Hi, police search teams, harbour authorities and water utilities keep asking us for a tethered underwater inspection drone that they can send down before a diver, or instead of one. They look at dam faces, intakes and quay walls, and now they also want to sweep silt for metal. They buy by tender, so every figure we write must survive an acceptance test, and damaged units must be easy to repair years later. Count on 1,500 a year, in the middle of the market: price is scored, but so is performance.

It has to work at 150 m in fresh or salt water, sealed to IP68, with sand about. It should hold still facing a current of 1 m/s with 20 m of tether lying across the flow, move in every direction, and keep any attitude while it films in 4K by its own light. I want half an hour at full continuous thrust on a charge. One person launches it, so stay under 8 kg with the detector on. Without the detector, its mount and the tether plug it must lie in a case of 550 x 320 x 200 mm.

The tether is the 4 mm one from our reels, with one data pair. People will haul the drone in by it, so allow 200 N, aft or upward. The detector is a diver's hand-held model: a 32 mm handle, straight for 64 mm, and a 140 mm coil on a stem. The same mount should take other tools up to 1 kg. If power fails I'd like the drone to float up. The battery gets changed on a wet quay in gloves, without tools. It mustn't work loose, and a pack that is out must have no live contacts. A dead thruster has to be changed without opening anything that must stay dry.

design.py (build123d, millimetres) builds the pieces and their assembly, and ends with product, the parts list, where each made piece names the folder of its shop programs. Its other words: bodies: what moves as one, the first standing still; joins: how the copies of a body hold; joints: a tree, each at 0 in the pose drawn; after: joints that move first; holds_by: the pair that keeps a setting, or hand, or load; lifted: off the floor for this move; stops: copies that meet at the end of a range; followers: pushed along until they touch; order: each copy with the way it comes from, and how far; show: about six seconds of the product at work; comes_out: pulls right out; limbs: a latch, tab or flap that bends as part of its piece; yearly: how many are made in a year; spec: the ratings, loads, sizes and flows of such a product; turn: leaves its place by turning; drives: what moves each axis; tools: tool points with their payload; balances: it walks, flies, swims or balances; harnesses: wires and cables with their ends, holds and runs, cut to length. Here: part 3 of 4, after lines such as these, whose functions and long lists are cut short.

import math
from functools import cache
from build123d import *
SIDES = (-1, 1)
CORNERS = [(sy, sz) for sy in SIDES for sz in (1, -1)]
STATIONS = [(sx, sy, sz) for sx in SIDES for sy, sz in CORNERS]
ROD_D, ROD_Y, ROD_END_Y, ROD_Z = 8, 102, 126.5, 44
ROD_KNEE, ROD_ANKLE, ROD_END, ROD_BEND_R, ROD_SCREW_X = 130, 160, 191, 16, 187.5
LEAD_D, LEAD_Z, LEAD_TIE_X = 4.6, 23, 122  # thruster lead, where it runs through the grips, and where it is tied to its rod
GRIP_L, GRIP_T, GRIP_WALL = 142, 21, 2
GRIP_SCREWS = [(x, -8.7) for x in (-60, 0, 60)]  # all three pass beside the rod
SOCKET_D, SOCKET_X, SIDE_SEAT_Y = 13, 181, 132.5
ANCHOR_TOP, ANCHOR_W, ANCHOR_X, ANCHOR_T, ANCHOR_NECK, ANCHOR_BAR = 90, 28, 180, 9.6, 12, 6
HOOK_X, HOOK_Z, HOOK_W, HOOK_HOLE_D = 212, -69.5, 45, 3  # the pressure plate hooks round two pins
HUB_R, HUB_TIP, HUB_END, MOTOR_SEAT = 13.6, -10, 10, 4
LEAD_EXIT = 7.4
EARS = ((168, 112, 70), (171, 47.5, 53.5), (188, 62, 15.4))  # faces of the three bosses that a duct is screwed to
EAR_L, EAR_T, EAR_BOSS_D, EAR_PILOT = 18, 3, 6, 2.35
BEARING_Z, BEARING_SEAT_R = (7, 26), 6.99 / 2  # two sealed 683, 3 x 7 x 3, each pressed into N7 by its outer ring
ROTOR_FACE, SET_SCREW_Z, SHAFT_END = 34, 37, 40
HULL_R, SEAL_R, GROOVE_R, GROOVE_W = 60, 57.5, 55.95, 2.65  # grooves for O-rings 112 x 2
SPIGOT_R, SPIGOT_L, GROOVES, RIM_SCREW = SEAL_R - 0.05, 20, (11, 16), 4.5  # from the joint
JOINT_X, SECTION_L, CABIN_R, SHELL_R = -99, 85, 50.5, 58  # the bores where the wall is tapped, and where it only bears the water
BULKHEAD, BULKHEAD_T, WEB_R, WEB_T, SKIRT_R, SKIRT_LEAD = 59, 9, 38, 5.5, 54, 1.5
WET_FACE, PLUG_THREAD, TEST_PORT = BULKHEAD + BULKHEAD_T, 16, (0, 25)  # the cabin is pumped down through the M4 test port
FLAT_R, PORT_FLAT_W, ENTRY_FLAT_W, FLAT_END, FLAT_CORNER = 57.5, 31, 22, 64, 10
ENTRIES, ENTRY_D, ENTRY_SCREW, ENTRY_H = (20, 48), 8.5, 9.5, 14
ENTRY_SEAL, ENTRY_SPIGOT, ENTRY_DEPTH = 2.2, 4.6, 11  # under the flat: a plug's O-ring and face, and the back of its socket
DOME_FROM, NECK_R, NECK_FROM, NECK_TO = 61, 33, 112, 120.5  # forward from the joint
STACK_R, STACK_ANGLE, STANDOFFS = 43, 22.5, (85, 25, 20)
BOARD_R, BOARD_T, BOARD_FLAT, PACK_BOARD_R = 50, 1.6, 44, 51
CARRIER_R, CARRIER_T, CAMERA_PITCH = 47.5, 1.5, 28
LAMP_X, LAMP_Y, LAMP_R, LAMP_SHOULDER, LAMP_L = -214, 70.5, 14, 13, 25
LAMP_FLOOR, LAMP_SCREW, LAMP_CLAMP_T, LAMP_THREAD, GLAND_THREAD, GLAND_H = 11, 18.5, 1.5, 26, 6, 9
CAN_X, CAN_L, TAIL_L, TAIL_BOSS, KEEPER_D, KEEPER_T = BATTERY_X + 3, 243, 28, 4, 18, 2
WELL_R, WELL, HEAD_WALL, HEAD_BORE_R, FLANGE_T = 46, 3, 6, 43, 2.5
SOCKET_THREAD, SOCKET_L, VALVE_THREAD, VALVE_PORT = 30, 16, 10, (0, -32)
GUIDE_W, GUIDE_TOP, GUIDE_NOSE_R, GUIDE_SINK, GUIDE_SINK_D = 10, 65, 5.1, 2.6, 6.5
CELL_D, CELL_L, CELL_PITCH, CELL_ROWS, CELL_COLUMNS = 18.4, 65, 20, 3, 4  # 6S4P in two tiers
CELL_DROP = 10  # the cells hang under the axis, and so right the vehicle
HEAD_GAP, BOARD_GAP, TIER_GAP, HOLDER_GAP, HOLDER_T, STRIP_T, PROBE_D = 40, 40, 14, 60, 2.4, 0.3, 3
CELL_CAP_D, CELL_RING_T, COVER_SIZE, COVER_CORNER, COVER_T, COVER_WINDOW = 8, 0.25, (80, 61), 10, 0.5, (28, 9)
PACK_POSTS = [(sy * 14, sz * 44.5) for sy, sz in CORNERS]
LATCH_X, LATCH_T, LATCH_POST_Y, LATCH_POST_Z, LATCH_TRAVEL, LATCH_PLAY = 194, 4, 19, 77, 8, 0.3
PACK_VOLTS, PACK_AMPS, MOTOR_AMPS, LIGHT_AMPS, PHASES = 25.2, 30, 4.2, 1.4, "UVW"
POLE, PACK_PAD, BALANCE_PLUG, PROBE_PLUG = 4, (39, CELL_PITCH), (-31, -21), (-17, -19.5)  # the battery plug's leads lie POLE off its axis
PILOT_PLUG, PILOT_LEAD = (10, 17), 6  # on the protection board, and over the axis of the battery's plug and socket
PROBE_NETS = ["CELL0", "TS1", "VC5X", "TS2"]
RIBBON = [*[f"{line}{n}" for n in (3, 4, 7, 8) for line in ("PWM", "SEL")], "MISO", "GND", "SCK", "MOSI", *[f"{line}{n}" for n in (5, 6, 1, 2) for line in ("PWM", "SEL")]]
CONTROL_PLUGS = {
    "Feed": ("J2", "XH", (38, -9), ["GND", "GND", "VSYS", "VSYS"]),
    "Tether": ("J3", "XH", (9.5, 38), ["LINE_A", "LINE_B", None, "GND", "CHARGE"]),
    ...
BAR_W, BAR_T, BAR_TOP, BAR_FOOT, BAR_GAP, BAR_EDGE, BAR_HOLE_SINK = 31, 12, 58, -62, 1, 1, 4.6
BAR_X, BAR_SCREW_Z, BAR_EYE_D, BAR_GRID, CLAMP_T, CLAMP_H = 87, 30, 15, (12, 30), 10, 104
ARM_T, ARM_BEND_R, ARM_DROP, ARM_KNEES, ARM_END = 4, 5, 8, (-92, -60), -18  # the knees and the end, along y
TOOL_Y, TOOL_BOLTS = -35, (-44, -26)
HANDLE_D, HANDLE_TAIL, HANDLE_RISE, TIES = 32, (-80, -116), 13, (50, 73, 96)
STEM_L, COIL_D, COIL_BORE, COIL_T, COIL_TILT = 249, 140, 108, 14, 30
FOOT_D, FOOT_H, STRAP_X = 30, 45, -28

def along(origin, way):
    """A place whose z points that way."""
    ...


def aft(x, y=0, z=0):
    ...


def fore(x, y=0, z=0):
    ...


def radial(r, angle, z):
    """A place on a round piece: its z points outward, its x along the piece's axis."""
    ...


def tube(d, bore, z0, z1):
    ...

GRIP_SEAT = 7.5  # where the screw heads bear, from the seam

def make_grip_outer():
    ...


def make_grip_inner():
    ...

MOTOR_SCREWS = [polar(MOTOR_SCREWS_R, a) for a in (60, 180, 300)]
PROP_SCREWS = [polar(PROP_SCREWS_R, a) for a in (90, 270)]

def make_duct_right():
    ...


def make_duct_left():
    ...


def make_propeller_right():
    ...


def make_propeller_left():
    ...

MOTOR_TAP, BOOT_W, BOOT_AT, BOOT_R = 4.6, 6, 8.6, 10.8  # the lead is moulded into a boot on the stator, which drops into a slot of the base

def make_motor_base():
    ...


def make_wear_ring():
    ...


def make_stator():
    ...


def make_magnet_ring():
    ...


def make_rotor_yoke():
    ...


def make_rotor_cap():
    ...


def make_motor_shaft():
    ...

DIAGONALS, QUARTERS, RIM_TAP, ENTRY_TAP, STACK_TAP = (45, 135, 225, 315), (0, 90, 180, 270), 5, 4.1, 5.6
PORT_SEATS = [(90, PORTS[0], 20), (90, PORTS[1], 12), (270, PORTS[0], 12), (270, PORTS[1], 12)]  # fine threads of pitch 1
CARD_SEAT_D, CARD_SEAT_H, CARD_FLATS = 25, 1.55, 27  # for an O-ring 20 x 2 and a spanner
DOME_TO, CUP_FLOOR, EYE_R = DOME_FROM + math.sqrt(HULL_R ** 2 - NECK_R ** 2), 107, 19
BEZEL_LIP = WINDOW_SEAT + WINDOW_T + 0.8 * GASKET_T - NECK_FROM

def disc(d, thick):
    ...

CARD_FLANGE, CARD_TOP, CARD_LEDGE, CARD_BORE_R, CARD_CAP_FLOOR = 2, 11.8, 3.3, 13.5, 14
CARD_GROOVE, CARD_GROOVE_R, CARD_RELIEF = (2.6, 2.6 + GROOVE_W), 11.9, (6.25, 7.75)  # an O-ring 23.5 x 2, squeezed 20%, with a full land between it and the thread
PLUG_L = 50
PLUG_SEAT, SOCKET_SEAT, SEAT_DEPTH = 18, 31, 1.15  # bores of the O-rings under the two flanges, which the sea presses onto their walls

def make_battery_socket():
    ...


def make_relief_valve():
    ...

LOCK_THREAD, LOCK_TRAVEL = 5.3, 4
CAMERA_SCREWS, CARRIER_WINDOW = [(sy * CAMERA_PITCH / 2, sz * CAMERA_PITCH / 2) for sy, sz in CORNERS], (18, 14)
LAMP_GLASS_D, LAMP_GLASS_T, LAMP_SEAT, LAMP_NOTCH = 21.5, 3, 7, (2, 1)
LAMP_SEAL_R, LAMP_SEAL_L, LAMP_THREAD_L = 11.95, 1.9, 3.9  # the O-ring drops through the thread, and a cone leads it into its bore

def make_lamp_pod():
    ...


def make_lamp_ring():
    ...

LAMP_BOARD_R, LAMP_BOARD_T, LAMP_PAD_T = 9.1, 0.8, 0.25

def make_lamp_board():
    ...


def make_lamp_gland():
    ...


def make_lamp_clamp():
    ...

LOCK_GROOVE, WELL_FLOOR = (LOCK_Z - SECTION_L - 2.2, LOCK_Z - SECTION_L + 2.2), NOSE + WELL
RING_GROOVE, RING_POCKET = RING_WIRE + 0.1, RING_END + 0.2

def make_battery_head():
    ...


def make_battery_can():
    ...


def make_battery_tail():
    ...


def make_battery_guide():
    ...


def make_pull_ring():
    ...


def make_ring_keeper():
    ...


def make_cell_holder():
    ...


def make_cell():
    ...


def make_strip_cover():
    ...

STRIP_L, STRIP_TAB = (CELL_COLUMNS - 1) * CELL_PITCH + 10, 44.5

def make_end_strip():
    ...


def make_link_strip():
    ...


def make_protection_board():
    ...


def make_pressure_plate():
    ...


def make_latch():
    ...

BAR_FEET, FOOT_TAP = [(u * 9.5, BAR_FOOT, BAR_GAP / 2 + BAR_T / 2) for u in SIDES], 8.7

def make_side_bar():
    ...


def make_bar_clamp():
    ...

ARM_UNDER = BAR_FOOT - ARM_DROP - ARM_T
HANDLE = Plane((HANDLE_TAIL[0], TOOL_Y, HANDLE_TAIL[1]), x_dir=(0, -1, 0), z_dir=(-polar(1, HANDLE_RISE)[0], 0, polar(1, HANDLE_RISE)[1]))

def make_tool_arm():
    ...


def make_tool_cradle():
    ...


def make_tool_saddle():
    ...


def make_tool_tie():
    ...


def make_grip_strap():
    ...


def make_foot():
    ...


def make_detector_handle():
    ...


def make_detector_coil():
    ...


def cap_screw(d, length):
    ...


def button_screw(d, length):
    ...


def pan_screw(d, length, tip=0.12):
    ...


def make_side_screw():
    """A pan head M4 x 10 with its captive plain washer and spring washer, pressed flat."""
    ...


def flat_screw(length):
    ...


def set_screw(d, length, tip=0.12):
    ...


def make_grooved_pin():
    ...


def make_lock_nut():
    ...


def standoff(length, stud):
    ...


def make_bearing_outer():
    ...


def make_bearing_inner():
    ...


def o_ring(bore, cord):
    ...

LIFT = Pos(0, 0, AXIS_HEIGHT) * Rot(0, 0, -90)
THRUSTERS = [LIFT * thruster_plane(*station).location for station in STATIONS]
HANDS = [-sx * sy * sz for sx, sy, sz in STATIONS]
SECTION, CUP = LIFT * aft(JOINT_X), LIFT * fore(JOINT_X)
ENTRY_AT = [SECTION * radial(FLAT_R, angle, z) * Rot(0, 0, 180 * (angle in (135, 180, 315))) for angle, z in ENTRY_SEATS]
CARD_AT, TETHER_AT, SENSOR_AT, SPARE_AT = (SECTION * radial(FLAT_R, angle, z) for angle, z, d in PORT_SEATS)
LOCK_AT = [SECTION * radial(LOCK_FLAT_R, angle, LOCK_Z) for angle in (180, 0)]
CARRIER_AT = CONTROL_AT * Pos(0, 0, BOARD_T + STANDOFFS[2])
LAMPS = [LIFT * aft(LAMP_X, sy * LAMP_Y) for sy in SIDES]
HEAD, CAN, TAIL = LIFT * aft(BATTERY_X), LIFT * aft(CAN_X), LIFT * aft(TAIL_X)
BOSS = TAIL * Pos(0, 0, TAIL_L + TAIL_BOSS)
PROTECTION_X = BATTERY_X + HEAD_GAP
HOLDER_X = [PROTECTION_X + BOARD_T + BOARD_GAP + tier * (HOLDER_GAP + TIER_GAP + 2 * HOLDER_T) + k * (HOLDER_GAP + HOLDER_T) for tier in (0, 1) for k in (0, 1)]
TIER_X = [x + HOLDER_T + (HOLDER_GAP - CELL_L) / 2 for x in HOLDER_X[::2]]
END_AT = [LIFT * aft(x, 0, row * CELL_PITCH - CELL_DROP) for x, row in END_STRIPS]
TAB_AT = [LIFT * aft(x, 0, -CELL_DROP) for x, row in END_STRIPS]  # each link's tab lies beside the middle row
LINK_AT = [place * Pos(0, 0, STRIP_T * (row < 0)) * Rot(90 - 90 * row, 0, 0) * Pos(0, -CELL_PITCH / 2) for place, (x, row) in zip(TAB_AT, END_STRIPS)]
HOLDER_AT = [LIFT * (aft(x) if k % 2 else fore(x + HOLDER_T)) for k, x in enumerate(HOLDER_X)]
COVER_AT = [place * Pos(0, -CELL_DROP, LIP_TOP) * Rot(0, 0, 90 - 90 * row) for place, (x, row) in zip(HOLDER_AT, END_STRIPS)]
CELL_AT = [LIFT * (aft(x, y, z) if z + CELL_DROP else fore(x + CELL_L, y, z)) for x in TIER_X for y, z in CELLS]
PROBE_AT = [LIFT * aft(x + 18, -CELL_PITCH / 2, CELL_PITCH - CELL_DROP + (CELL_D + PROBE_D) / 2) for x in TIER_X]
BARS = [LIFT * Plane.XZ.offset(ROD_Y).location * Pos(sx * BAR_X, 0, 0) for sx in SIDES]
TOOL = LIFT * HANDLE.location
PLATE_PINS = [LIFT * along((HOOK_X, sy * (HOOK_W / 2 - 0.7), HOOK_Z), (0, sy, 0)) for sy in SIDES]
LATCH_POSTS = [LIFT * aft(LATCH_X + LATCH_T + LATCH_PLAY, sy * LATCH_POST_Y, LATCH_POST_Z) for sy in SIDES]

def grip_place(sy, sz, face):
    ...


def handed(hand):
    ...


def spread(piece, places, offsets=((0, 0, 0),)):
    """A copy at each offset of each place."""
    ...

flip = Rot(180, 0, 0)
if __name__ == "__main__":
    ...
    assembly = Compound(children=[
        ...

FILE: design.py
        *spread(make_side_screw(), [LIFT], [along((sx * ROD_SCREW_X, sy * SIDE_SEAT_Y, sz * ROD_Z), (0, sy, 0)) for sx, sy, sz in STATIONS]),  # Side screw
        *spread(make_grip_outer(), [grip_place(sy, sz, 1) for sy, sz in CORNERS]),  # Grip outer
        *spread(make_grip_inner(), [grip_place(sy, sz, -1) for sy, sz in CORNERS]),  # Grip inner
        *spread(pan_screw(2.2, 16, 0.8), [grip_place(sy, sz, -1) * Pos(0, 0, GRIP_SEAT) for sy, sz in CORNERS], GRIP_SCREWS),  # Grip screw

        *spread(make_duct_right(), handed(1)),  # Duct right
        *spread(make_duct_left(), handed(-1)),  # Duct left
        *spread(pan_screw(2.9, 9.5, 0.8), [LIFT], [along((sx * (x - EAR_T), sy * y, sz * z), (-sx, 0, 0)) for sx, sy, sz in STATIONS for x, y, z in EARS]),  # Ear screw
        *spread(make_motor_base(), THRUSTERS),  # Motor base
        *spread(cap_screw(2, 6), THRUSTERS, [Pos(*at, MOTOR_SEAT - 2) * flip for at in MOTOR_SCREWS]),  # Motor screw
        *spread(make_wear_ring(), THRUSTERS),  # Wear ring
        *spread(make_stator(), THRUSTERS),  # Stator
        *spread(make_bearing_outer(), THRUSTERS, [(0, 0, z) for z in BEARING_Z]),  # Bearing outer
        *spread(make_bearing_inner(), THRUSTERS, [(0, 0, z) for z in BEARING_Z]),  # Bearing inner
        *spread(make_motor_shaft(), THRUSTERS),  # Motor shaft
        *spread(make_rotor_cap(), THRUSTERS),  # Rotor cap
        *spread(make_rotor_yoke(), THRUSTERS),  # Rotor yoke
        *spread(make_magnet_ring(), THRUSTERS),  # Magnet ring
        *spread(set_screw(2.5, 3), THRUSTERS, [radial(4.5, 0, SET_SCREW_Z)]),  # Rotor set screw
        *spread(make_propeller_right(), handed(1)),  # Propeller right
        *spread(make_propeller_left(), handed(-1)),  # Propeller left
        *spread(cap_screw(2, 6), THRUSTERS, [(*at, ROTOR_FACE + 2.5) for at in PROP_SCREWS]),  # Propeller screw

        *spread(make_lamp_pod(), LAMPS),  # Lamp pod
        *spread(make_lamp_gland(), LAMPS, [(0, 0, LAMP_L)]),  # Lamp gland
        *spread(tube(2 * LAMP_BOARD_R, 7, -LAMP_PAD_T, 0), LAMPS, [(0, 0, LAMP_FLOOR)]),  # Thermal pad
        *spread(make_lamp_board(), LAMPS, [Pos(0, 0, LAMP_FLOOR - LAMP_PAD_T) * flip]),  # Lamp board
        *spread(disc(LAMP_GLASS_D, LAMP_GLASS_T), LAMPS, [(0, 0, LAMP_SEAT - LAMP_GLASS_T)]),  # Lamp glass
        *spread(o_ring(21.5, 1.5), LAMPS, [(0, 0, LAMP_SEAT - LAMP_SEAL_L / 2)]),  # Lamp O-ring
        *spread(make_lamp_ring(), LAMPS),  # Lamp ring
        *spread(make_lamp_clamp(), LAMPS, [(0, 0, LAMP_SHOULDER)]),  # Lamp clamp
        *spread(pan_screw(2.2, 6.5, 0.8), LAMPS, [(side * LAMP_SCREW, 0, LAMP_SHOULDER + LAMP_CLAMP_T) for side in SIDES]),  # Lamp screw

        HEAD * make_battery_head(),  # Battery head-1
        HEAD * Pos(0, 0, WELL_FLOOR) * make_battery_socket(),  # Battery socket-1
        HEAD * Pos(0, 0, WELL_FLOOR - SEAT_DEPTH / 2) * o_ring(SOCKET_SEAT, 1.5),  # Head O-ring-1
        HEAD * Pos(*VALVE_PORT, WELL_FLOOR) * make_relief_valve(),  # Relief valve-1
        CAN * make_battery_can(),  # Battery can-1
        TAIL * make_battery_tail(),  # Battery tail-1
        *spread(flat_screw(6), [CAN], [radial(HULL_R, a, z) for z in (RIM_SCREW, CAN_L - RIM_SCREW) for a in QUARTERS[:3]]),  # Can screw
        CAN * Rot(0, 0, 180) * make_battery_guide(),  # Battery guide-1
        *spread(pan_screw(3, 8), [CAN], [radial(GUIDE_TOP - GUIDE_SINK, 270, z) for z in (RIM_SCREW, CAN_L - RIM_SCREW)]),  # Guide screw
        BOSS * Pos(0, 0, -RING_GROOVE / 2) * make_pull_ring(),  # Pull ring-1
        BOSS * make_ring_keeper(),  # Ring keeper-1
        BOSS * Pos(0, 0, KEEPER_T) * flat_screw(6),  # Ring screw-1

        *spread(standoff(HEAD_GAP, 5), [HEAD], PACK_POSTS),  # Head standoff
        LIFT * fore(PROTECTION_X + BOARD_T) * make_protection_board(),  # Protection board-1
        *spread(standoff(BOARD_GAP, 6), [LIFT * aft(PROTECTION_X + BOARD_T)], PACK_POSTS),  # Pack standoff
        *spread(standoff(TIER_GAP, 8), [LIFT * aft(HOLDER_X[1] + HOLDER_T)], PACK_POSTS),  # Tier standoff
        *spread(standoff(HOLDER_GAP, 8), [LIFT * aft(x + HOLDER_T) for x in HOLDER_X[::2]], PACK_POSTS),  # Cell standoff
        *spread(make_cell_holder(), HOLDER_AT),  # Cell holder
        *spread(pan_screw(3, 8), [LIFT * aft(HOLDER_X[3] + HOLDER_T)], PACK_POSTS),  # Pack screw
        *spread(make_cell(), CELL_AT),  # Cell
        *spread(tube(CELL_D - 0.8, CELL_CAP_D + 1, -CELL_RING_T, 0), CELL_AT, [(0, 0, CELL_L)]),  # Cell ring
        *spread(make_end_strip(), END_AT),  # End strip
        *spread(make_link_strip(), LINK_AT),  # Link strip
        *spread(make_strip_cover(), COVER_AT),  # Strip cover
        *spread(disc(PROBE_D, 4), PROBE_AT),  # Thermistor
        LIFT * make_pressure_plate(),  # Pressure plate-1
        *spread(make_grooved_pin(), PLATE_PINS),  # Plate pin
        LIFT * aft(LATCH_X + LATCH_PLAY / 2) * make_latch(),  # Latch-1
        *spread(tube(8, 2.7, 0, 0.8), LATCH_POSTS),  # Latch washer
        *spread(pan_screw(2.2, 6.5, 0.8), LATCH_POSTS, [(0, 0, 0.8)]),  # Latch screw

        *spread(make_side_bar(), BARS),  # Side bar
        *spread(make_bar_clamp(), BARS),  # Bar clamp
        *spread(cap_screw(8, 22), BARS, [(0, side * BAR_SCREW_Z, BAR_GAP / 2 + BAR_T) for side in SIDES]),  # Bar screw
        *spread(make_tool_arm(), [LIFT], [(sx * BAR_X, 0, 0) for sx in SIDES]),  # Tool arm
        *spread(cap_screw(4, 10), BARS, [along((x, y - ARM_T, z), (0, -1, 0)) for x, y, z in BAR_FEET]),  # Arm screw
        LIFT * make_tool_cradle(),  # Tool cradle-1
        *spread(button_screw(5, 16), [LIFT], [(-BAR_X, y, ARM_UNDER + ARM_T) for y in TOOL_BOLTS]),  # Cradle screw
        *spread(make_lock_nut(), [LIFT], [Pos(-BAR_X, y, ARM_UNDER - ARM_T) * flip for y in TOOL_BOLTS]),  # Cradle nut
        LIFT * Pos(BAR_X, TOOL_BOLTS[0], ARM_UNDER) * make_foot(),  # Foot-1
        LIFT * Pos(BAR_X, TOOL_BOLTS[0], ARM_UNDER + ARM_T) * button_screw(5, 10),  # Foot screw-1
        TOOL * make_tool_saddle(),  # Tool saddle-1
        TOOL * make_detector_handle(),  # Detector handle-1
        LIFT * Pos(HANDLE.from_local_coords((0, 0, STEM_L))) * Rot(0, COIL_TILT, 180) * make_detector_coil(),  # Detector coil-1
        *spread(make_tool_tie(), [TOOL], [(0, 0, run) for run in TIES]),  # Tool tie
        LIFT * aft(STRAP_X, ROD_Y, ROD_Z) * make_grip_strap(),  # Grip strap-1
    ])


# ---------------------------------------------------------------- product

ORANGE, BLACK, ANODISED, STAINLESS = "#f2601c plastic", "#141416 plastic", "#17181a anodised aluminium", "stainless steel"
ALUMINIUM = "aluminium 6061-T6"


def point(place, *at):
    return [round(v, 3) for v in (place * Pos(*at)).position]


def way(place, *direction):
    return [round(v, 6) for v in (place * Pos(*(direction or (0, 0, 1)))).position - place.position]


def thread(male, d, pitch, z0, z1, at=(0, 0)):
    return {"male": male, "d": d, "pitch": pitch, "from": [*at, z0], "to": [*at, z1]}


def made(name, material, finish, *threads):
    return {name: {"folder": name.lower().replace(" ", "_"), "material": material, "finish": finish, **({"threads": list(threads)} if threads else {})}}


def bought(name, what, material, finish, grams, *threads):
    return {name: {"bought": what, "material": material, "finish": finish, "grams": grams, **({"threads": list(threads)} if threads else {})}}


def copies(name, *numbers):
    return [f"{name}-{n}" for n in numbers]


def batch(name, count, k=0):
    """The k-th set of so many copies."""
    return copies(name, *range(k * count + 1, (k + 1) * count + 1))


def put(what, place=None, side=1, travel=40):
    """A step of the order: it comes along the place's z, from that side."""
    step = {"put": [what] if isinstance(what, str) else what}
    return step if place is None else {**step, "from": way(place, 0, 0, side), "travel": travel}


def group(name, *steps):
    return {"group": name, "steps": list(steps)}


def of_hand(name, k):
    return f"{name} {'right' if HANDS[k] > 0 else 'left'}-{HANDS[:k + 1].count(HANDS[k])}"


# Screws that join metal to metal go in with medium threadlocker, which also keeps seawater out of their threads. The bar screws take 3 N m.
# Those that bear on PC-ABS go in dry, with a nylon patch, to 15 MPa under the head: over the patch's drag, motor screws 0.045, rail screws 0.15, side screws 0.35 N m.
# All O-rings are fitted with silicone grease. Both cabins are pumped down and must hold their vacuum, the battery through its relief valve.
SCREWS = {"Cup screw": "ISO10642 M3x6", "Can screw": "ISO10642 M3x6", "Guide screw": "ISO7045 M3x8", "Penetrator screw": "ISO7045 M2.5x6", "Camera screw": "ISO4762 M2x6",
          "Carrier screw": "ISO7045 M3x6", "Pack screw": "ISO7045 M3x8", "Rail screw": "ISO7045 M3x12",
          "Grip screw": "TAPPING 2.2x16", "Ear screw": "TAPPING 2.9x9.5", "Motor screw": "ISO4762 M2x6", "Propeller screw": "ISO4762 M2x6", "Rotor set screw": "ISO4026 M2.5x3",
          "Lamp screw": "TAPPING 2.2x6.5", "Latch screw": "TAPPING 2.2x6.5", "Ring screw": "ISO10642 M3x6", "Bar screw": "ISO4762 M8x22", "Arm screw": "ISO4762 M4x10",
          "Cradle screw": "ISO7380 M5x16", "Cradle nut": "ISO7040 M5", "Foot screw": "ISO7380 M5x10"}
O_RINGS = {"Hull": "112x2", "Window": "50x2", "Penetrator": "6x1.5", "Neck": "20x2", "Card": "23.5x2", "Plug": "19x1.5", "Bulkhead": f"{PLUG_SEAT}x1.5", "Head": f"{SOCKET_SEAT}x1.5", "Lamp": "21.5x1.5"}
POSTS = {"brass": {"Board": (STANDOFFS[1], 6), "Camera": (STANDOFFS[2], 6)},
         "aluminium": {"Long": (STANDOFFS[0], 5), "Head": (HEAD_GAP, 5), "Pack": (BOARD_GAP, 6), "Tier": (TIER_GAP, 8), "Cell": (HOLDER_GAP, 8)}}
MOTOR = "frameless brushless outer-rotor motor set 1811, 9 slots 12 poles, encapsulated, 450 KV, 25 V 150 W"
LOCK = "index plunger M8x1, short thread, pin 4, travel 4, with rest position"
DETECTOR = "diver's pulse-induction metal detector with 14 cm coil, self-contained"
PORT_THREADS = thread(True, 12, 1, 0, -8), thread(True, 14, 1, 2, 9)
card_seat = radial(FLAT_R, *PORT_SEATS[0][:2])

pieces = {
    **made("Connector section", ALUMINIUM, ANODISED, {"male": False, "d": 20, "pitch": 1, "from": point(card_seat, 0, 0, -CARD_SEAT_H), "to": point(card_seat, 0, 0, CABIN_R - FLAT_R)}),
    **made("Front cup", ALUMINIUM, ANODISED, thread(True, 60, 1, DOME_TO + 2.65, NECK_TO)),
    **made("Bezel", ALUMINIUM, "#2b2d30 anodised aluminium", thread(False, 60, 1, 0, BEZEL_LIP - 2)),
    **made("Card neck", ALUMINIUM, ANODISED, thread(True, 20, 1, -3, -8), thread(True, 26, 1, CARD_RELIEF[1], CARD_TOP)),
    **made("Card cap", ALUMINIUM, ANODISED, thread(False, 26, 1, CARD_RELIEF[0] + 0.9, 12)),
    **made("Card plug", "silicone", "black rubber"),
    **made("Driver board", "FR4", "black"), **made("Control board", "FR4", "black"), **made("Protection board", "FR4", "green"), **made("Lamp board", "FR4", "white"),
    **made("Camera carrier", "aluminium 5052-H32", ANODISED), **made("Heat plate", "aluminium 5052-H32", ANODISED),
    **made("Front shell", "PC-ABS", ORANGE), **made("Rear bracket", "PC-ABS", ORANGE), **made("Grip outer", "PC-ABS", ORANGE), **made("Grip inner", "PC-ABS", ORANGE),
    **made("Rail", ALUMINIUM, ANODISED), **made("Side rod", ALUMINIUM, ANODISED),
    **made("Duct right", "PC-ABS", BLACK), **made("Duct left", "PC-ABS", BLACK), **made("Propeller right", "PBT-GF30", BLACK), **made("Propeller left", "PBT-GF30", BLACK),
    **made("Motor base", ALUMINIUM, ANODISED), **made("Wear ring", "acetal (POM)", BLACK), **made("Motor shaft", "stainless steel 316", STAINLESS),
    **made("Rotor cap", ALUMINIUM, ANODISED), **made("Rotor yoke", "stainless steel 430", "black paint"),
    **made("Lamp pod", ALUMINIUM, ANODISED, thread(False, LAMP_THREAD, 1, 0, LAMP_THREAD_L)), **made("Lamp ring", ALUMINIUM, ANODISED, thread(True, LAMP_THREAD, 1, 0.1, 4)),
    **made("Lamp clamp", "stainless steel 316", STAINLESS),
    **made("Battery head", ALUMINIUM, ANODISED), **made("Battery can", ALUMINIUM, ANODISED), **made("Battery tail", ALUMINIUM, ANODISED),
    **made("Battery guide", "aluminium 6063-T6", ANODISED), **made("Pull ring", "stainless steel 316", STAINLESS), **made("Ring keeper", "stainless steel 316", STAINLESS),
    **made("Cell holder", "PC-ABS V0", BLACK), **made("End strip", "steel DC01", "nickel"), **made("Link strip", "steel DC01", "nickel"),
    **made("Strip cover", "card", "#3c5a4a"),  # self-adhesive fish paper
    **made("Pressure plate", "PA6", BLACK), **made("Latch", "acetal (POM)", BLACK),
    **made("Side bar", ALUMINIUM, "aluminium"), **made("Bar clamp", ALUMINIUM, ANODISED),
    **made("Tool arm", "aluminium 5052-H32", "aluminium"), **made("Tool cradle", "aluminium 5052-H32", ANODISED), **made("Tool saddle", "rubber EPDM", "black rubber"),
    **{name: {"bought": what, "material": "stainless steel 316", "finish": STAINLESS} for name, what in SCREWS.items()},
    # Sealed, with hardened rings and ceramic balls: C 390 N and C0 130 N, for a thrust of 16 N and 27 N at the peak
    **{f"Bearing {name}": {"bought": "BEARING 683", "material": "stainless steel 440C, hardened", "finish": STAINLESS} for name in ("outer", "inner")},
    **{f"{name} O-ring": {"bought": f"ORING {size}", "material": "rubber FKM", "finish": "green rubber"} for name, size in O_RINGS.items()},
    **{f"{name} standoff": {"bought": f"{metal} hexagon pillar M3 x {length}, stud {stud}, tapped 7 deep", "material": metal, "finish": metal,
                            "threads": [thread(True, 3, 0.5, 0, -stud), thread(False, 3, 0.5, length, length - 7)]} for metal, posts in POSTS.items() for name, (length, stud) in posts.items()},
    **bought("Window", "toughened glass disc 50 x 5", "glass", "clear", 24),
    **bought("Window gasket", "flat rubber gasket 60 x 40 x 0.5", "rubber EPDM", "black rubber", 0.4),
    **bought("Lamp glass", "toughened glass disc 21.5 x 3", "glass", "clear", 3),
    **bought("Lamp gland", "potted cable gland M8x1 with O-ring, cable 4.6, 30 bar", "aluminium", ANODISED, 2, thread(True, 8, 1, 0, -GLAND_THREAD)),
    **bought("Thermal pad", "thermal pad 18 x 7 x 0.25, adhesive on both sides, 3 W/mK", "silicone", "grey rubber", 0.1),
    **bought("Gap pad", "soft thermal gap pad 64 x 12 x 4.5, adhesive on one side, 3 W/mK", "silicone", "grey rubber", 9),
    **bought("Penetrator", "right-angle cable plug with potting cup and two-screw flange, 3 poles 10 A, 30 bar", "PA6-GF30", BLACK, 5),
    **bought("Entry socket", "bond-in socket insert 8.5 with leads, 3 poles 10 A", "PA6-GF30", BLACK, 1),
    **bought("Side screw", "cross-recessed pan head screw M4 x 10 with captive spring washer and plain washer, JIS B 1188", "stainless steel 316", STAINLESS, 1.9, thread(True, 4, 0.7, 0, -8.5)),
    **bought("Lug screw", "set screw with cone point M3 x 4, ISO 4027", "stainless steel 316", STAINLESS, 0.15, thread(True, 3, 0.5, 0, -2.9)),
    **bought("Test screw", "sealing pan head screw M4 x 6, with O-ring, 30 bar", "stainless steel 316", "black", 1.5, thread(True, 4, 0.7, 0, -6)),
    **bought("Relief valve", "pressure relief valve and vacuum port M10x1, opens at 0.5 bar, with O-ring, 30 bar from outside", "aluminium", ANODISED, 5, thread(True, VALVE_THREAD, 1, 0, 14)),
    **bought("Card reader", "round microSD card reader module 16 mm, with USB leads", "ABS", BLACK, 3),
    **bought("Panel socket", "sealed circular panel socket M12x1, 4 poles 5 A, pin contacts, one key (code A), with O-ring, 30 bar", "stainless steel 316", "black", 11, *PORT_THREADS),
    **bought("Accessory socket", "sealed circular panel socket M12x1, 4 poles 5 A, sleeve contacts, two keys (code B), with O-ring, 30 bar", "stainless steel 316", "black", 11, *PORT_THREADS),
    **bought("Tether plug", "sealed circular cable plug M14x1, 4 poles, sleeve contacts, one keyway (code A), with O-ring", "PA6-GF30", BLACK, 16, thread(False, 14, 1, 3, 9)),
    **bought("Socket cap", "blanking cap M14x1 with seal", "PA6-GF30", BLACK, 2, thread(False, 14, 1, 2.5, 9)),
    **bought("Depth sensor", "pressure and temperature sensor 30 bar, I2C, M12x1, with O-ring", "aluminium", "#2b2d30 anodised aluminium", 9, thread(True, 12, 1, 0, -8)),
    **bought("Battery plug", "sealed coaxial blind-mate power plug M16x1, flange grooved for an O-ring, 2 poles 60 A and a last-mate pilot contact, 30 bar", "PA6-GF30", BLACK, 12, thread(True, PLUG_THREAD, 1, 0, -BULKHEAD_T)),
    **bought("Battery socket", "sealed coaxial blind-mate power socket M30x1, flange grooved for an O-ring, 2 poles 60 A and a last-mate pilot contact, 30 bar", "PA6-GF30", BLACK, 18, thread(True, SOCKET_THREAD, 1, 0, HEAD_WALL + 1)),
    **bought("Lock body", LOCK, "stainless steel 316", "black", 6, thread(True, 8, 1, 0, -LOCK_THREAD)), **bought("Lock knob", LOCK, "stainless steel 316", BLACK, 5),
    **bought("Camera", "4K camera module, 1/2.3 inch, f/1.8, 152 degree lens, with encoder, 5 V 2 W", "aluminium", "black", 38, *[thread(False, 2, 0.4, 0, 6, at) for at in CAMERA_SCREWS]),
    **bought("Stator", MOTOR, "copper and electrical steel in epoxy", "copper", 19), **bought("Magnet ring", MOTOR, "epoxy-coated neodymium", "nickel", 9),
    **bought("Cell", "lithium-ion cell 18650, 3.6 V 3.5 Ah, 13 A", "steel DC01", "#3f8f6b", 47),  # only its can is steel, under an insulating sleeve
    **bought("Cell ring", "self-adhesive fish-paper insulating ring, 17.6 x 9 x 0.25", "card", "#3c5a4a", 0.05),
    **bought("Thermistor", "NTC thermistor 10k, epoxy bead with leads", "epoxy", BLACK, 0.2),
    **bought("Plate pin", "grooved pin 3 x 12, round head, stainless, ISO 8746", "stainless steel 316", STAINLESS, 0.8),
    **bought("Latch washer", "large washer DIN 9021 M2.5, 8 x 0.8", "stainless steel 316", "black", 0.3),
    **bought("Foot", "rubber foot 30 x 45, tapped M5", "rubber EPDM", "black rubber", 32, thread(False, 5, 0.8, 0, -8)),
    **bought("Tool tie", "cable tie 200 x 4.8", "PA6", "#b9c23a plastic", 1), **bought("Grip strap", "hook-and-loop strap 16 x 150", "fabric", "black", 2),
    **bought("Detector handle", DETECTOR, "ABS", BLACK, 190),
    **bought("Detector coil", DETECTOR, "ABS", "#ffe81e plastic", 150),
}

X_WAY = LIFT * aft(0)
ROTORS = [f"{'front' if sx < 0 else 'rear'} {'upper' if sz > 0 else 'lower'} {'port' if sy < 0 else 'starboard'} propeller" for sx, sy, sz in STATIONS]


def thruster_steps(k):
    place, n, sx = THRUSTERS[k], k + 1, STATIONS[k][0]
    bearing = lambda number: [f"Bearing outer-{number}", f"Bearing inner-{number}"]
    return [
        group(f"thruster {n}", put(f"Motor base-{n}"), put(bearing(2 * n - 1), place, -1), put(bearing(2 * n), place), put(f"Stator-{n}", place), put(f"Wear ring-{n}", place),
              put(f"Motor shaft-{n}", place, -1, 45),
              group(f"rotor {n}", put(f"Rotor cap-{n}"), put(f"Rotor yoke-{n}", place, -1), put(f"Magnet ring-{n}", place, -1)), put(f"@rotor {n}", place),
              put(f"Rotor set screw-{n}", place * radial(0, 0, 0)), put(of_hand("Duct", k), place, -1, 60), put(batch("Motor screw", 3, k), place, -1),
              put(of_hand("Propeller", k), place), put(batch("Propeller screw", 2, k), place)),
        {"put": [f"@thruster {n}"], "path": [way(place, 0, 0, 9), way(LIFT, -sx * 90, 0, 0)]}, put(batch("Ear screw", len(EARS), k), X_WAY, -sx, 20)]


def lamp_steps(n):
    return [group(f"lamp {n}", put(f"Lamp pod-{n}"), put(f"Lamp gland-{n}", X_WAY), put(f"Thermal pad-{n}", X_WAY, -1),
                  *[put(f"Lamp {name}-{n}", X_WAY, -1) for name in ("board", "O-ring", "glass", "ring")]),
            put(f"@lamp {n}", X_WAY), put(f"Lamp clamp-{n}", X_WAY), put(batch("Lamp screw", 2, n - 1), X_WAY)]


def side_steps(k, sy, sz):
    inner, outer = (grip_place(sy, sz, face) for face in SIDES)
    return [group(f"side {k + 1}", put(f"Side rod-{k + 1}"), put(f"Grip inner-{k + 1}", inner), put(f"Grip outer-{k + 1}", outer), put(batch("Grip screw", 3, k), inner)),
            {"put": [f"@side {k + 1}"], "path": [way(LIFT, -14, 0, 0), way(LIFT, 0, sy * 60, 0)]}, put(f"Side screw-{k + 5}", outer)]


def entry_steps(k, place):
    return [group(f"entry {k + 1}", put(f"Penetrator-{k + 1}"), put(f"Penetrator O-ring-{k + 1}", place, -1, 10)), put(f"@entry {k + 1}", place, 1, 12), put(batch("Penetrator screw", 2, k), place, 1, 12)]


def tier_steps(k):
    close = lambda n, side: [put([f"End strip-{n}", f"Link strip-{n}"], X_WAY, side), put(f"Strip cover-{n}", X_WAY, side)]
    ringed = lambda n: group(f"cell {n}", put(f"Cell-{n}"), put(f"Cell ring-{n}", CELL_AT[n - 1], 1, 5))
    cells = range(12 * k + 1, 12 * k + 13)
    return [put(batch("Tier standoff" if k else "Pack standoff", 4), X_WAY),
            group(f"tier {k + 1}", put(f"Cell holder-{2 * k + 1}"), *each([ringed(n), put(f"@cell {n}", X_WAY, 1, 70)] for n in cells), *close(2 * k + 1, -1)),
            put(f"@tier {k + 1}", X_WAY), put(batch("Cell standoff", 4, k), X_WAY, 1, 70), put(f"Cell holder-{2 * k + 2}", X_WAY), *close(2 * k + 2, 1)]


def each(steps):
    return [step for some in steps for step in some]


order = [
    put("Connector section-1"),
    *[put(f"Entry socket-{k + 1}", place, -1, 8) for k, place in enumerate(ENTRY_AT)],
    put("Neck O-ring-1", CARD_AT), *[put(f"Card {name}-1", CARD_AT) for name in ("neck", "reader", "plug", "O-ring", "cap")],
    put("Panel socket-1", TETHER_AT), put("Accessory socket-1", SPARE_AT), put("Socket cap-1", SPARE_AT), put("Depth sensor-1", SENSOR_AT),
    *[put([f"Lock body-{k + 1}", f"Lock knob-{k + 1}"], place) for k, place in enumerate(LOCK_AT)],
    put("Bulkhead O-ring-1", X_WAY), put("Battery plug-1", X_WAY), put("Plug O-ring-1", X_WAY), put("Plug O-ring-2", X_WAY), put("Hull O-ring-1", CUP), put("Hull O-ring-2", CUP),
    put(batch("Long standoff", 4), CUP, 1, 100), put("Heat plate-1", CUP), put(batch("Gap pad", 2), CUP),
    put("Driver board-1", CUP), put(batch("Board standoff", 4), CUP), put("Control board-1", CUP), put(batch("Camera standoff", 4), CUP),
    group("camera", put("Camera carrier-1"), put("Camera-1", CUP), put(batch("Camera screw", 4), X_WAY)), put("@camera", CUP), put(batch("Carrier screw", 4), CUP),
    group("cup", put("Front cup-1"), put("Window-1", CUP), put("Window O-ring-1", CUP), put("Window gasket-1", CUP), put("Bezel-1", CUP)), put("@cup", CUP, 1, 130),
    *[put(f"Cup screw-{k + 1}", CUP * radial(0, angle, 0)) for k, angle in enumerate(QUARTERS)], put("Test screw-1", X_WAY),
    put(batch("Rail", 4), X_WAY, 1, 200), put(copies("Lug screw", 1, 3), LIFT), put(copies("Lug screw", 2, 4), LIFT, -1),
    group("stern", put("Rear bracket-1"), *[put(f"Plate pin-{k + 1}", place, 1, 14) for k, place in enumerate(PLATE_PINS)], *each(thruster_steps(k) for k in range(4, 8))),
    put("@stern", X_WAY, 1, 60), put(batch("Rail screw", 4, 1), X_WAY, 1, 60),
    *each(side_steps(k, *corner) for k, corner in enumerate(CORNERS)),
    group("bow", put("Front shell-1"), *lamp_steps(1), *lamp_steps(2), *each(thruster_steps(k) for k in range(4))), put("@bow", CUP, 1, 90), put(batch("Rail screw", 4), CUP),
    *[put(f"Side screw-{k + 1}", grip_place(*corner, 1)) for k, corner in enumerate(CORNERS)],
    *each(entry_steps(k, place) for k, place in enumerate(ENTRY_AT)),
    group("battery", put("Battery head-1"), put("Head O-ring-1", CUP), put("Battery socket-1", CUP), put("Relief valve-1", CUP),
          put("Hull O-ring-3", X_WAY), put("Hull O-ring-4", X_WAY), put(batch("Head standoff", 4), X_WAY),
          put("Protection board-1", X_WAY), *tier_steps(0), *tier_steps(1), put(batch("Pack screw", 4), X_WAY),
          {"put": batch("Thermistor", 2), "path": [[0, 0, 5], way(LIFT, 0, -60, 0)]}, put("Battery can-1", X_WAY, 1, 260),
          group("tail", put("Battery tail-1"), put("Hull O-ring-5", CUP), put("Hull O-ring-6", CUP), put("Pull ring-1", X_WAY), put("Ring keeper-1", X_WAY), put("Ring screw-1", X_WAY)),
          put("@tail", X_WAY), *[put(copies("Can screw", k + 1, k + 4), CAN * radial(0, angle, 0)) for k, angle in enumerate(QUARTERS[:3])],
          put("Battery guide-1", LIFT, -1), put(batch("Guide screw", 2), LIFT, -1)),
    {**put("@battery", X_WAY, 1, 280), "aside": {f"Lock knob-{k + 1}": way(place, 0, 0, LOCK_TRAVEL) for k, place in enumerate(LOCK_AT)}},
    {"put": ["Pressure plate-1"], "turn": {"at": point(LIFT, HOOK_X, 0, HOOK_Z), "axis": way(LIFT, 0, 1, 0), "angle": 27}, "path": [way(LIFT, -4.4, 0, -1.9), way(LIFT, 0, 0, -4.2), way(LIFT, 90, 0, 0)]},
    {"put": ["Latch-1"], "path": [way(LIFT, 5, 0, 0), [0, 0, 30]]}, *[put(batch(f"Latch {name}", 2), X_WAY, 1, 20) for name in ("washer", "screw")],
    put(batch("Bar clamp", 2), BARS[0], -1, 6), put(batch("Side bar", 2), BARS[0]), put(batch("Bar screw", 4), BARS[0]),
    group("tool", put("Tool arm-1"), put("Tool cradle-1", LIFT, -1), put(batch("Cradle screw", 2), LIFT), put(batch("Cradle nut", 2), LIFT, -1),
          put("Tool saddle-1", LIFT, -1), put(["Detector handle-1", "Detector coil-1"], LIFT, -1), {"put": batch("Tool tie", len(TIES)), "in_place": "tied"}),
    group("rest", put("Tool arm-2"), put("Foot-1", LIFT, -1), put("Foot screw-1", LIFT)), put("@tool", LIFT, -1), put("@rest", LIFT, -1), put(batch("Arm screw", 4), LIFT, -1),
    {"put": ["Grip strap-1"], "in_place": "tied"},
    put("Tether plug-1", TETHER_AT),
]

battery = {"Battery head": 1, "Battery socket": 1, "Battery can": 1, "Battery tail": 1, "Can screw": 6, "Battery guide": 1, "Guide screw": 2, "Ring keeper": 1, "Ring screw": 1, "Thermistor": 2,
           "Head O-ring": 1, "Relief valve": 1, "Head standoff": 4, "Protection board": 1, "Pack standoff": 4, "Tier standoff": 4, "Cell standoff": 8, "Cell holder": 4, "Pack screw": 4, "Cell": 24, "End strip": 4, "Link strip": 4,
           "Cell ring": 24, "Strip cover": 4}
KNOBS, PLATE_OPEN, RING_REST = ("port lock", "starboard lock"), 155, 2.8
PULLED = {f"{knob}.slide": LOCK_TRAVEL for knob in KNOBS}
UNLOCKED = {**PULLED, **{f"{knob}.turn": 90 for knob in KNOBS}, "latch": LATCH_TRAVEL}


def manoeuvres():
    """Surge, sway, heave, roll, pitch and yaw in turn: each propeller runs the way that its thrust helps."""
    angles, steps = [0] * len(ROTORS), []
    for share in (lambda x, y, z: x, lambda x, y, z: y, lambda x, y, z: -z, lambda x, y, z: -y * z, lambda x, y, z: x * z, lambda x, y, z: x * y):
        angles = [angle + 540 * hand * share(*station) for angle, hand, station in zip(angles, HANDS, STATIONS)]
        steps.append({"move": dict(zip(ROTORS, angles)), "seconds": 0.8, "steady": True})
    return steps


# Supply: 24 cells, 6S4P, 21.6 V (25.2 V full), 302 Wh > protection board (monitor, main switch with pre-charge, 40 A fuse) > blind-mate plug > driver board.
#   PILOT    16 uA through the plug's last-mate contact. The pack's output, and so every rail, is off unless the pack is home and the control board
#            answers with its coding resistor: for the bias that the pilot's controller puts on the tether's pair, or for the charger.
#   VBAT     18 to 25.2 V, 30 A without end, 50 A for 10 s: eight three-phase bridges, each on its motor loom and lead (4.2 A in a phase, peak 7.1 A).
#            The bridges chop: a motor at its rated torque takes 60 W, so all eight and the feed draw 25 A at 21.6 V. The controller shares out the 50 A
#            and takes a motor back to its rated current after 10 s; the monitor opens the pack beyond either limit, or when a tier passes 60 C.
#   VSYS     VBAT behind a 5 A fuse, on the feed loom to the control board: two light drivers (1.4 A each) and the accessory socket (2 A fuse)
#   +5V      step-down converter, 3 A: camera with encoder, card reader; off while charging
#   +3V3     step-down converter, 0.8 A: controller, gyroscope, compass, depth sensor, tether modem
#   CHARGE   25.2 V, 2.9 A from the tether socket, through a 4 A fuse and a diode
# The motors have neither encoders nor brakes. Each bridge runs only while pulses come on its own PWM line, which a resistor holds low: the pilot's
# lock button stops the pulses, and so do a lost link, which turns the controller off, and its watchdog. A bridge also trips on a short in its lead.

def on(copy, by, place, at, out=(0, 0, 1), **more):
    """The end of a harness on a piece; at and out count from its place."""
    return {"on": copy, "by": by, "at": point(place, *at), "out": way(place, *out), **more}


def plug(board, ref, **more):
    return {"board": board if "-" in board else f"{board} board-1", "ref": ref, **more}


def via(*points):
    return [point(LIFT, *at) for at in points]


def held(copy, *at, after=None):
    return {"by": copy, "at": point(LIFT, *at), "along": way(X_WAY), "after": after or copy}


def tied(copy, *at, after=None):
    return {"tie": copy, "at": point(LIFT, *at), "along": way(X_WAY), "after": after or copy}


def taped(copy, *at):
    return {"by": "tape", "on": copy, "at": point(LIFT, *at), "along": way(X_WAY)}


def loom(name, after, a, b, run, wires, hold=None, **more):
    """Single wires between two ends, from (net, size and colour, amps) for each pin of b; a has no empty pins."""
    used = [(pin, *wire) for pin, wire in enumerate(wires, 1) if wire[0]]
    return {"name": name, "after": after, "ends": {"a": a, "b": b}, "holds": {"hold": hold} if hold else {}, "runs": [{"via": ["a", *run, "b"], **more}],
            "wires": [[net, f"a.{k}", f"b.{pin}", size, amps] for k, (pin, net, size, amps) in enumerate(used, 1)]}


FRAMED = "Side screw-4"  # the step that closes the cage


def outside_entry(k):
    # The plug has the pin pattern of the M8 kind, with power contacts and a flange in place of the nut.
    # It goes on at the bench, once the lead has been threaded through its duct or gland.
    return on(f"Entry socket-{k + 1}", "M8 3", ENTRY_AT[k], (0, 9, ENTRY_H), (0, 1, 0), drawn=f"Penetrator-{k + 1}", amps=10, mm2=0.5, keyed="numbered sleeve", fitted_in_place=True, after=f"@entry {k + 1}")


def inside(copy, place, depth=8, pitch=2):
    return on(copy, "lead", place, (0, 0, -depth), (0, 0, -1), row=way(place, 0, 1, 0), pitch=pitch)


PHASE_COLOURS, COLOURS = ("blue", "orange", "white"), ("red", "black", "white", "blue", "orange", "brown", "grey", "violet", "yellow", "green")


def motor_lead(k):
    """Comes with the stator. On the bench it is threaded through the duct and potted in its plug, and the thruster is tested and changed as a unit.
    On the vehicle it passes no closed hole: it snaps sideways into the grips' clips, and the side bars are clamped over it afterwards."""
    (sx, sy, sz), n, place = STATIONS[k], k + 1, THRUSTERS[k]
    mirrored = lambda *points: via(*[(x, sy * y, sz * z) for x, y, z in points])
    window = [point(place, 21, 0, 9.5), point(place, 30, 0, 16)]
    bar, grip, beside = BAR_X + BAR_W / 2 - 1.5, (GRIP_L - GRIP_WALL) / 2, (ROD_D + LEAD_D) / 2 + 0.1
    if sx > 0 > sy:
        holds = {"rod": held("Side bar-2", bar, sy * ROD_Y, sz * LEAD_Z)}
    else:
        holds = {"rod": tied(f"Side rod-{k % 4 + 1}", sx * LEAD_TIE_X, sy * (ROD_Y - beside * (sx < 0)), sz * (ROD_Z - beside * (sx > 0)), after=FRAMED)}
    if sx < 0:
        run = [82, *window, "rod", 73, *mirrored((-96, 89, 35) if sy > 0 else (-101, 86, 39), (-84, 74, 33))]
    else:
        holds |= {name: held(f"Grip outer-{k - 3}", x, sy * ROD_Y, sz * LEAD_Z, after=FRAMED) for name, x in (("aft", grip), ("fore", -grip))}
        run = [*([92, *window, "rod", 56] if sy > 0 else [115, *window, *mirrored((120, 100, LEAD_Z + 3)), "rod", 31]), "aft", 141, "fore",
               205, *mirrored((-106, ROD_Y, LEAD_Z), (-126, 99, 20), (-137, 83, 17), (-124, 69, 15), (-96, 76, 17), (-70, 81, 23), (-53, 68, 33))]
    return {"name": f"Motor lead {n}", "after": f"Stator-{n}", "ends": {"motor": on(f"Stator-{n}", "lead", place, (BOOT_R, 0, LEAD_EXIT), (1, 0, 0)), "hull": outside_entry(k)},
            "holds": holds, "runs": [["motor", *run, "hull"]],
            "cables": [{"kind": "3x0.5 PUR cable", "d": LEAD_D, "from": "motor", "to": "hull",
                        "cores": [[f"{phase}{n}", str(pin), str(pin), colour, MOTOR_AMPS] for pin, (phase, colour) in enumerate(zip(PHASES, PHASE_COLOURS), 1)]}]}


def motor_loom(k):
    sx, sy, sz = STATIONS[k]
    slack = [(-68, 25, 19), (-62, 30, 9), (-78, 34, 9), (-94, 26, 24)] if sx < 0 else [(-49, 22, 22), (-50, 9, 14), (-64, 6, 9), (-80, 10, 17), (-95, 8, 27)]
    return loom(f"Motor loom {k + 1}", "Long standoff-1", inside(f"Entry socket-{k + 1}", ENTRY_AT[k], ENTRY_DEPTH), plug("Driver", f"J{k + 1}", keyed="numbered sleeve", fitted_in_place=True),
                [100 if sx < 0 else 120, *via(*[(x, sy * y, sz * z) for x, y, z in slack])], [(f"{phase}{k + 1}", f"AWG20 silicone {colour}", MOTOR_AMPS) for phase, colour in zip(PHASES, PHASE_COLOURS)], cover="twisted")


def control_loom(name, start, run, gauge, amps, hold=None):
    ref, _, _, nets = CONTROL_PLUGS[name]
    colours = iter(COLOURS[2:])
    power = lambda net: net in ("GND", "VSYS", "VACC", "CHARGE", "+5V", "+3V3") or net[:3] == "LED"
    wire = lambda net: (net, f"AWG{gauge} {('black' if net == 'GND' or net[-1] == 'K' else 'red') if power(net) else next(colours)}", amps if power(net) else 0.02)
    return loom(f"{name} loom", "Control board-1", start, plug("Control", ref, fitted_in_place=name not in ("Feed", "Camera")), run,
                [wire(net) if net else (None, "", 0) for net in nets], hold, **({} if name == "Pilot" else {"cover": "twisted"}))


def light_lead(n, sy):
    pod, poles = LAMPS[n - 1], (("A", "2", "1", "red"), ("K", "1", "2", "black"))
    jacket = {"on": f"Lamp gland-{n}", "by": "strip", "at": point(pod, 0, 0, LAMP_L - GLAND_THREAD), "along": way(pod)}
    return {"name": f"Light lead {n}", "after": FRAMED, "ends": {"lamp": plug(f"Lamp board-{n}", "J1", after=f"Lamp board-{n}"), "jacket": jacket, "hull": outside_entry(7 + n)},
            "holds": {"gland": held(f"Lamp gland-{n}", LAMP_X + LAMP_L + GLAND_H - 2, sy * LAMP_Y, 0)},
            "runs": [{"via": ["lamp", 10, "jacket"], "dressed": True}, ["jacket", GLAND_THREAD + GLAND_H - 2, "gland", 128, *via((-160, sy * 72, 0), (-125, sy * 64, -6), (-98, sy * 65, -25), (-84, sy * 70, -24)), "hull"]],
            "wires": [[f"LED{pole}", f"lamp.{pad}", f"jacket.{core}", f"AWG26 PTFE {colour}", LIGHT_AMPS] for pole, pad, core, colour in poles],
            "cables": [{"kind": "2x0.14 PUR cable", "d": LEAD_D, "from": "jacket", "to": "hull", "cores": [[f"LED{pole}", core, core, colour, LIGHT_AMPS] for pole, pad, core, colour in poles]}]}


def heavy(name, after, a, b, run, net, colour, hold=None):
    return loom(name, after, a, b, run, [(net, f"AWG10 silicone {colour}", PACK_AMPS)], hold)


def tab(kind, n, reach, out=(0, 0, -1)):
    return on(f"{kind} strip-{n}", "solder", (END_AT if kind == "End" else TAB_AT)[n - 1], (reach, 0, STRIP_T * (out[2] > 0)), out)


# The balance wires have no fuse: they are taped along the lowest row of cells, so that none can reach another group's bare tab
TAP_LANE = -CELL_PITCH - CELL_DROP
TAPS = [(tab("Link", 2, STRIP_TAB + 2, (0, -1, -1)), [41, *via((118, 43, TAP_LANE + 6)), "fore"]), (tab("Link", 1, STRIP_TAB + 2), [37, *via((54, 42, -15)), "board"]),
        ({**tab("End", 2, 9, (1, 0, 1)), "after": "End strip-2"}, [75, *via((139, 28, TAP_LANE), (132, 45, TAP_LANE - 2)), "fore"]),
        (tab("Link", 4, STRIP_TAB + 2, (0, -1, -1)), [55, *via((192, 43, TAP_LANE + 5)), "aft"]),
        (tab("Link", 3, STRIP_TAB + 2, (0, -4, -3)), [56, *via((135, 46, TAP_LANE + 5)), "fore"])]
harnesses = [
    *[motor_lead(k) for k in range(8)], *[motor_loom(k) for k in range(8)], *[light_lead(n, sy) for n, sy in enumerate(SIDES, 1)],

    *[control_loom(f"Light {n}", inside(f"Entry socket-{8 + n}", ENTRY_AT[7 + n], ENTRY_DEPTH), [120, *via((-90, sy * 42, 1), (-124, sy * 47, 4), (-156, sy * 48, 4), (-167, sy * 43, 4))], 24, LIGHT_AMPS) for n, sy in enumerate(SIDES, 1)],
    control_loom("Feed", plug("Driver", "J11"), [75, *via((-143, -32, -4), (-152, -49, -8), (-169, -44, -9))], 22, 2.2),
    control_loom("Tether", inside("Panel socket-1", TETHER_AT), [65, *via((-58, 6, 41)), "hold", 105, *via((-124, 9, 47), (-156, 9, 48), (-169, 9, 43))], 22, 2.9, tied("Long standoff-2", -100, 12.9, 43.3)),
    control_loom("Accessory", inside("Accessory socket-1", SPARE_AT), [65, *via((-58, -6, -41)), "hold", 110, *via((-124, -12, -46.5), (-156, -17, -48), (-167, -18, -43))], 24, 1.5, tied("Long standoff-4", -100, -13, -43.2)),
    control_loom("Sensor", inside("Depth sensor-1", SENSOR_AT), [70, *via((-86, 12, -34), (-92, 36, -27)), "hold", 96, *via((-126, 47, -6), (-156, 48, -6), (-166, 43, -6))], 28, 0.02, tied("Long standoff-3", -104, 43.5, -18)),
    control_loom("Card", inside("Card reader-1", CARD_AT), [120, *via((-92, -3, 42), (-124, -6, 47), (-156, -6, 48), (-166, 2, 43))], 28, 0.2),
    control_loom("Camera", on("Camera-1", "lead", CARRIER_AT, (0, 0, CARRIER_T), (0, 0, -1), row=way(CARRIER_AT, 1, 0, 0), pitch=1), [85, *via((-166, 10, -2), (-165, 22, 10), (-168, 13, 25))], 28, 0.5),
    control_loom("Pilot", on("Battery plug-1", "lead", SECTION, (0, PILOT_LEAD, BULKHEAD), (0, 0, -1)),
                 [70, *via((-56, 12, 0), (-68, 32, -10)), "hold", 105, *via((-106, 43, 0), (-124, 47, 8.5), (-156, 47, 13), (-166, 43, 13))], 28, 0.02, tied("Long standoff-3", -86, 39.7, -12.8)),
    loom("Pack pilot", "Protection board-1", on("Battery socket-1", "lead", HEAD, (0, PILOT_LEAD, WELL_FLOOR + SOCKET_L)), plug("Protection", "J7"), [55, *via((10, 6, 20))], [("PILOT", "AWG28 white", 0.02)]),
    {"name": "Ribbon", "after": "Control board-1", "ends": {"a": plug("Driver", "J10", exit=[0, 0, -1], after="Driver board-1"), "b": plug("Control", "J1", exit=[0, 0, -1])},
     "runs": [["a", 95, *via((-138, 0, -36), (-152, 0, -49), (-164, 0, -40)), "b"]], "cables": [{"kind": f"ribbon {len(RIBBON)}-way", "from": "a", "to": "b", "amps": 0.05}]},
    loom("Supply loom", "Long standoff-1", inside("Battery plug-1", SECTION * Pos(0, 0, BULKHEAD), 0, 2 * POLE), plug("Driver", "J9", fitted_in_place=True), [115, *via((-56, -8, 0), (-72, -20, 0), (-84, 0, 0), (-92, 20, 0))],
         [("GND", "AWG10 silicone black", PACK_AMPS), ("VBAT", "AWG10 silicone red", PACK_AMPS)]),
    *[heavy(f"Output {pole}", "Protection board-1", on("Battery socket-1", "lead", HEAD, (side * POLE, 0, WELL_FLOOR + SOCKET_L)), plug("Protection", ref), [37], net, colour)
      for pole, side, ref, net, colour in (("plus", -1, "J3", "VBAT", "red"), ("minus", 1, "J4", "GND", "black"))],
    heavy("Cells plus", "Pack screw-1", tab("End", 4, 3, (-2, 0, 1)), plug("Protection", "J1"),
          [99, *via((223, -28, -22), (212, -45, -14)), "hold", 144, *via((140, -46, -12), (70, -46, -16))],
          "CELL6", "red", taped("Cell-17", TIER_X[1] + CELL_L / 3, -42.2, -CELL_DROP)),
    heavy("Cells minus", "Pack screw-1", tab("End", 1, -3, (2, 0, -1)), plug("Protection", "J2"), [61], "CELL0", "black"),
    heavy("Tier link", "End strip-2", tab("End", 2, 3, (-3, 0, 1)), tab("End", 3, 3, (-3, 0, -1)), [90, *via((139.4, -33, -CELL_DROP))], "CELL3", "blue"),
    {"name": "Balance loom", "after": "Pack screw-1", "ends": {"board": plug("Protection", "J5"), **{f"tap{k}": end for k, (end, _) in enumerate(TAPS, 1)}},
     "holds": {"fore": taped("Cell-12", TIER_X[0] + CELL_L / 2, 41, TAP_LANE), "aft": taped("Cell-24", TIER_X[1] + CELL_L / 3, 40, TAP_LANE)},
     "runs": [*[[f"tap{k}", *run] for k, (_, run) in enumerate(TAPS, 1)], ["aft", 70, *via((139, 44, TAP_LANE + 1)), "fore"], ["fore", 68, *via((68, 44, TAP_LANE + 3)), "board"]],
     "wires": [[f"CELL{k}", f"tap{k}.1", f"board.{k}", f"AWG24 silicone {COLOURS[k + 1]}", 0.1] for k in range(1, 6)]},
    {"name": "Thermistor loom", "after": "Thermistor-1", "ends": {"board": plug("Protection", "J6"), **{f"tier{n}": inside(f"Thermistor-{n}", place, 0, 1.2) for n, place in enumerate(PROBE_AT, 1)}},
     "holds": {"tape": taped("Cell-2", TIER_X[0] + 0.6 * CELL_L, -CELL_PITCH / 2, 20.1)},
     "runs": [["tier1", 90, *via((69, -8, 27), (52, -2, 12)), "board"], ["tier2", 65, *via((148, -10, 27), (131, -10, 27)), "tape", 115, *via((69, -16, 27), (52, -12, 14)), "board"]],
     "wires": [[net, f"tier{k // 2 + 1}.{k % 2 + 1}", f"board.{k + 1}", f"AWG28 {COLOURS[k + 1]}", 0.01] for k, net in enumerate(PROBE_NETS)]},
    {"name": "Tether", "after": "Tether plug-1",
     "ends": {"plug": on("Panel socket-1", "M12 4", TETHER_AT, (0, 0, PLUG_L), drawn="Tether plug-1"), "surface": {"by": "open", "at": point(LIFT, 195, 0, 330), "out": [0, 0, -1]}},
     "holds": {"anchor": {"tie": "Rear bracket-1", "at": point(LIFT, ANCHOR_X + ANCHOR_T / 2, -7, ANCHOR_TOP + 2.2), "along": way(LIFT, 0, 1, 0)}},
     "runs": [["plug", 265, *via((-28, 0, 122), (60, -2, 116), (140, -12, 114), (176, -24, 102)), "anchor"],
              {"via": ["anchor", 259, *via((187, 14, 100), (201, 12, 124), (191, 0, 160), (184, 0, 205), (192, 0, 263)), "surface"], "dressed": True}],
     "cables": [{"kind": "2x0.14 twisted yellow cable with aramid strands", "d": 4, "from": "plug", "to": "surface",
                 "cores": [["LINE_A", "1", "1", "white", 0.05], ["LINE_B", "2", "2", "blue", 0.05]]}]},
]


product = {
    "name": "Tethered underwater inspection drone",
    "yearly": 1500,
    "pieces": pieces,
    "bodies": {
        "frame": ["Connector section-1"],
        **{name: [of_hand("Propeller", k), *[f"{piece}-{k + 1}" for piece in ("Motor shaft", "Rotor cap", "Rotor yoke", "Magnet ring", "Rotor set screw")],
                  *batch("Bearing inner", 2, k), *batch("Propeller screw", 2, k)] for k, name in enumerate(ROTORS)},
        "battery": [*each(batch(name, count) for name, count in battery.items()), *copies("Hull O-ring", 3, 4, 5, 6)],
        **{name: [f"Lock knob-{k + 1}"] for k, name in enumerate(KNOBS)},
        "pressure plate": ["Pressure plate-1"],
        "latch": ["Latch-1"],
        "pull ring": ["Pull ring-1"],
    },
    "joins": [
        *each([[f"Stator-{n}", f"Motor base-{n}", "glue"], [f"Wear ring-{n}", f"Motor base-{n}", "press"], [f"Rotor yoke-{n}", f"Rotor cap-{n}", "press"],
               [f"Magnet ring-{n}", f"Rotor yoke-{n}", "glue"]] for n in range(1, 9)),
        *[[f"Bearing outer-{k + 1}", f"Motor base-{k // 2 + 1}", "press"] for k in range(16)],
        *[[socket, "Connector section-1", "glue"] for socket in batch("Entry socket", len(ENTRY_AT))], *[[pad, "Heat plate-1", "glue"] for pad in batch("Gap pad", 2)],
        *[[f"Cell-{k + 1}", f"Cell holder-{k // 12 * 2 + 1}", "glue"] for k in range(24)],  # against rattling: the lips take the load
        *[[f"Cell ring-{n}", f"Cell-{n}", "glue"] for n in range(1, 25)], *[[f"Strip cover-{n}", f"Cell holder-{n}", "glue"] for n in range(1, 5)],
        *[[f"{'End' if k % 12 // 4 == 2 * end else 'Link'} strip-{k // 12 * 2 + end + 1}", f"Cell-{k + 1}", "weld"] for k in range(24) for end in (0, 1)],
        ["Card plug-1", "Card neck-1", "press"],  # a soft stopper that the user pulls out by its head
        ["Card reader-1", "Card neck-1", "glue"], *[[pin, "Rear bracket-1", "press"] for pin in batch("Plate pin", 2)],
        ["Thermistor-1", "Cell-2", "glue"], ["Thermistor-2", "Cell-14", "glue"], ["Tool saddle-1", "Tool cradle-1", "glue"], *[[f"Thermal pad-{n}", f"Lamp {name}-{n}", "glue"] for n in (1, 2) for name in ("pod", "board")],
        *[[tie, held, "tie"] for tie in batch("Tool tie", len(TIES)) for held in ("Tool cradle-1", "Detector handle-1")], ["Grip strap-1", "Grip outer-3", "tie"],
        *[[f"Side bar-{n}", f"Side rod-{rod}", "clamp"] for n in (1, 2) for rod in (1, 2)],
    ],
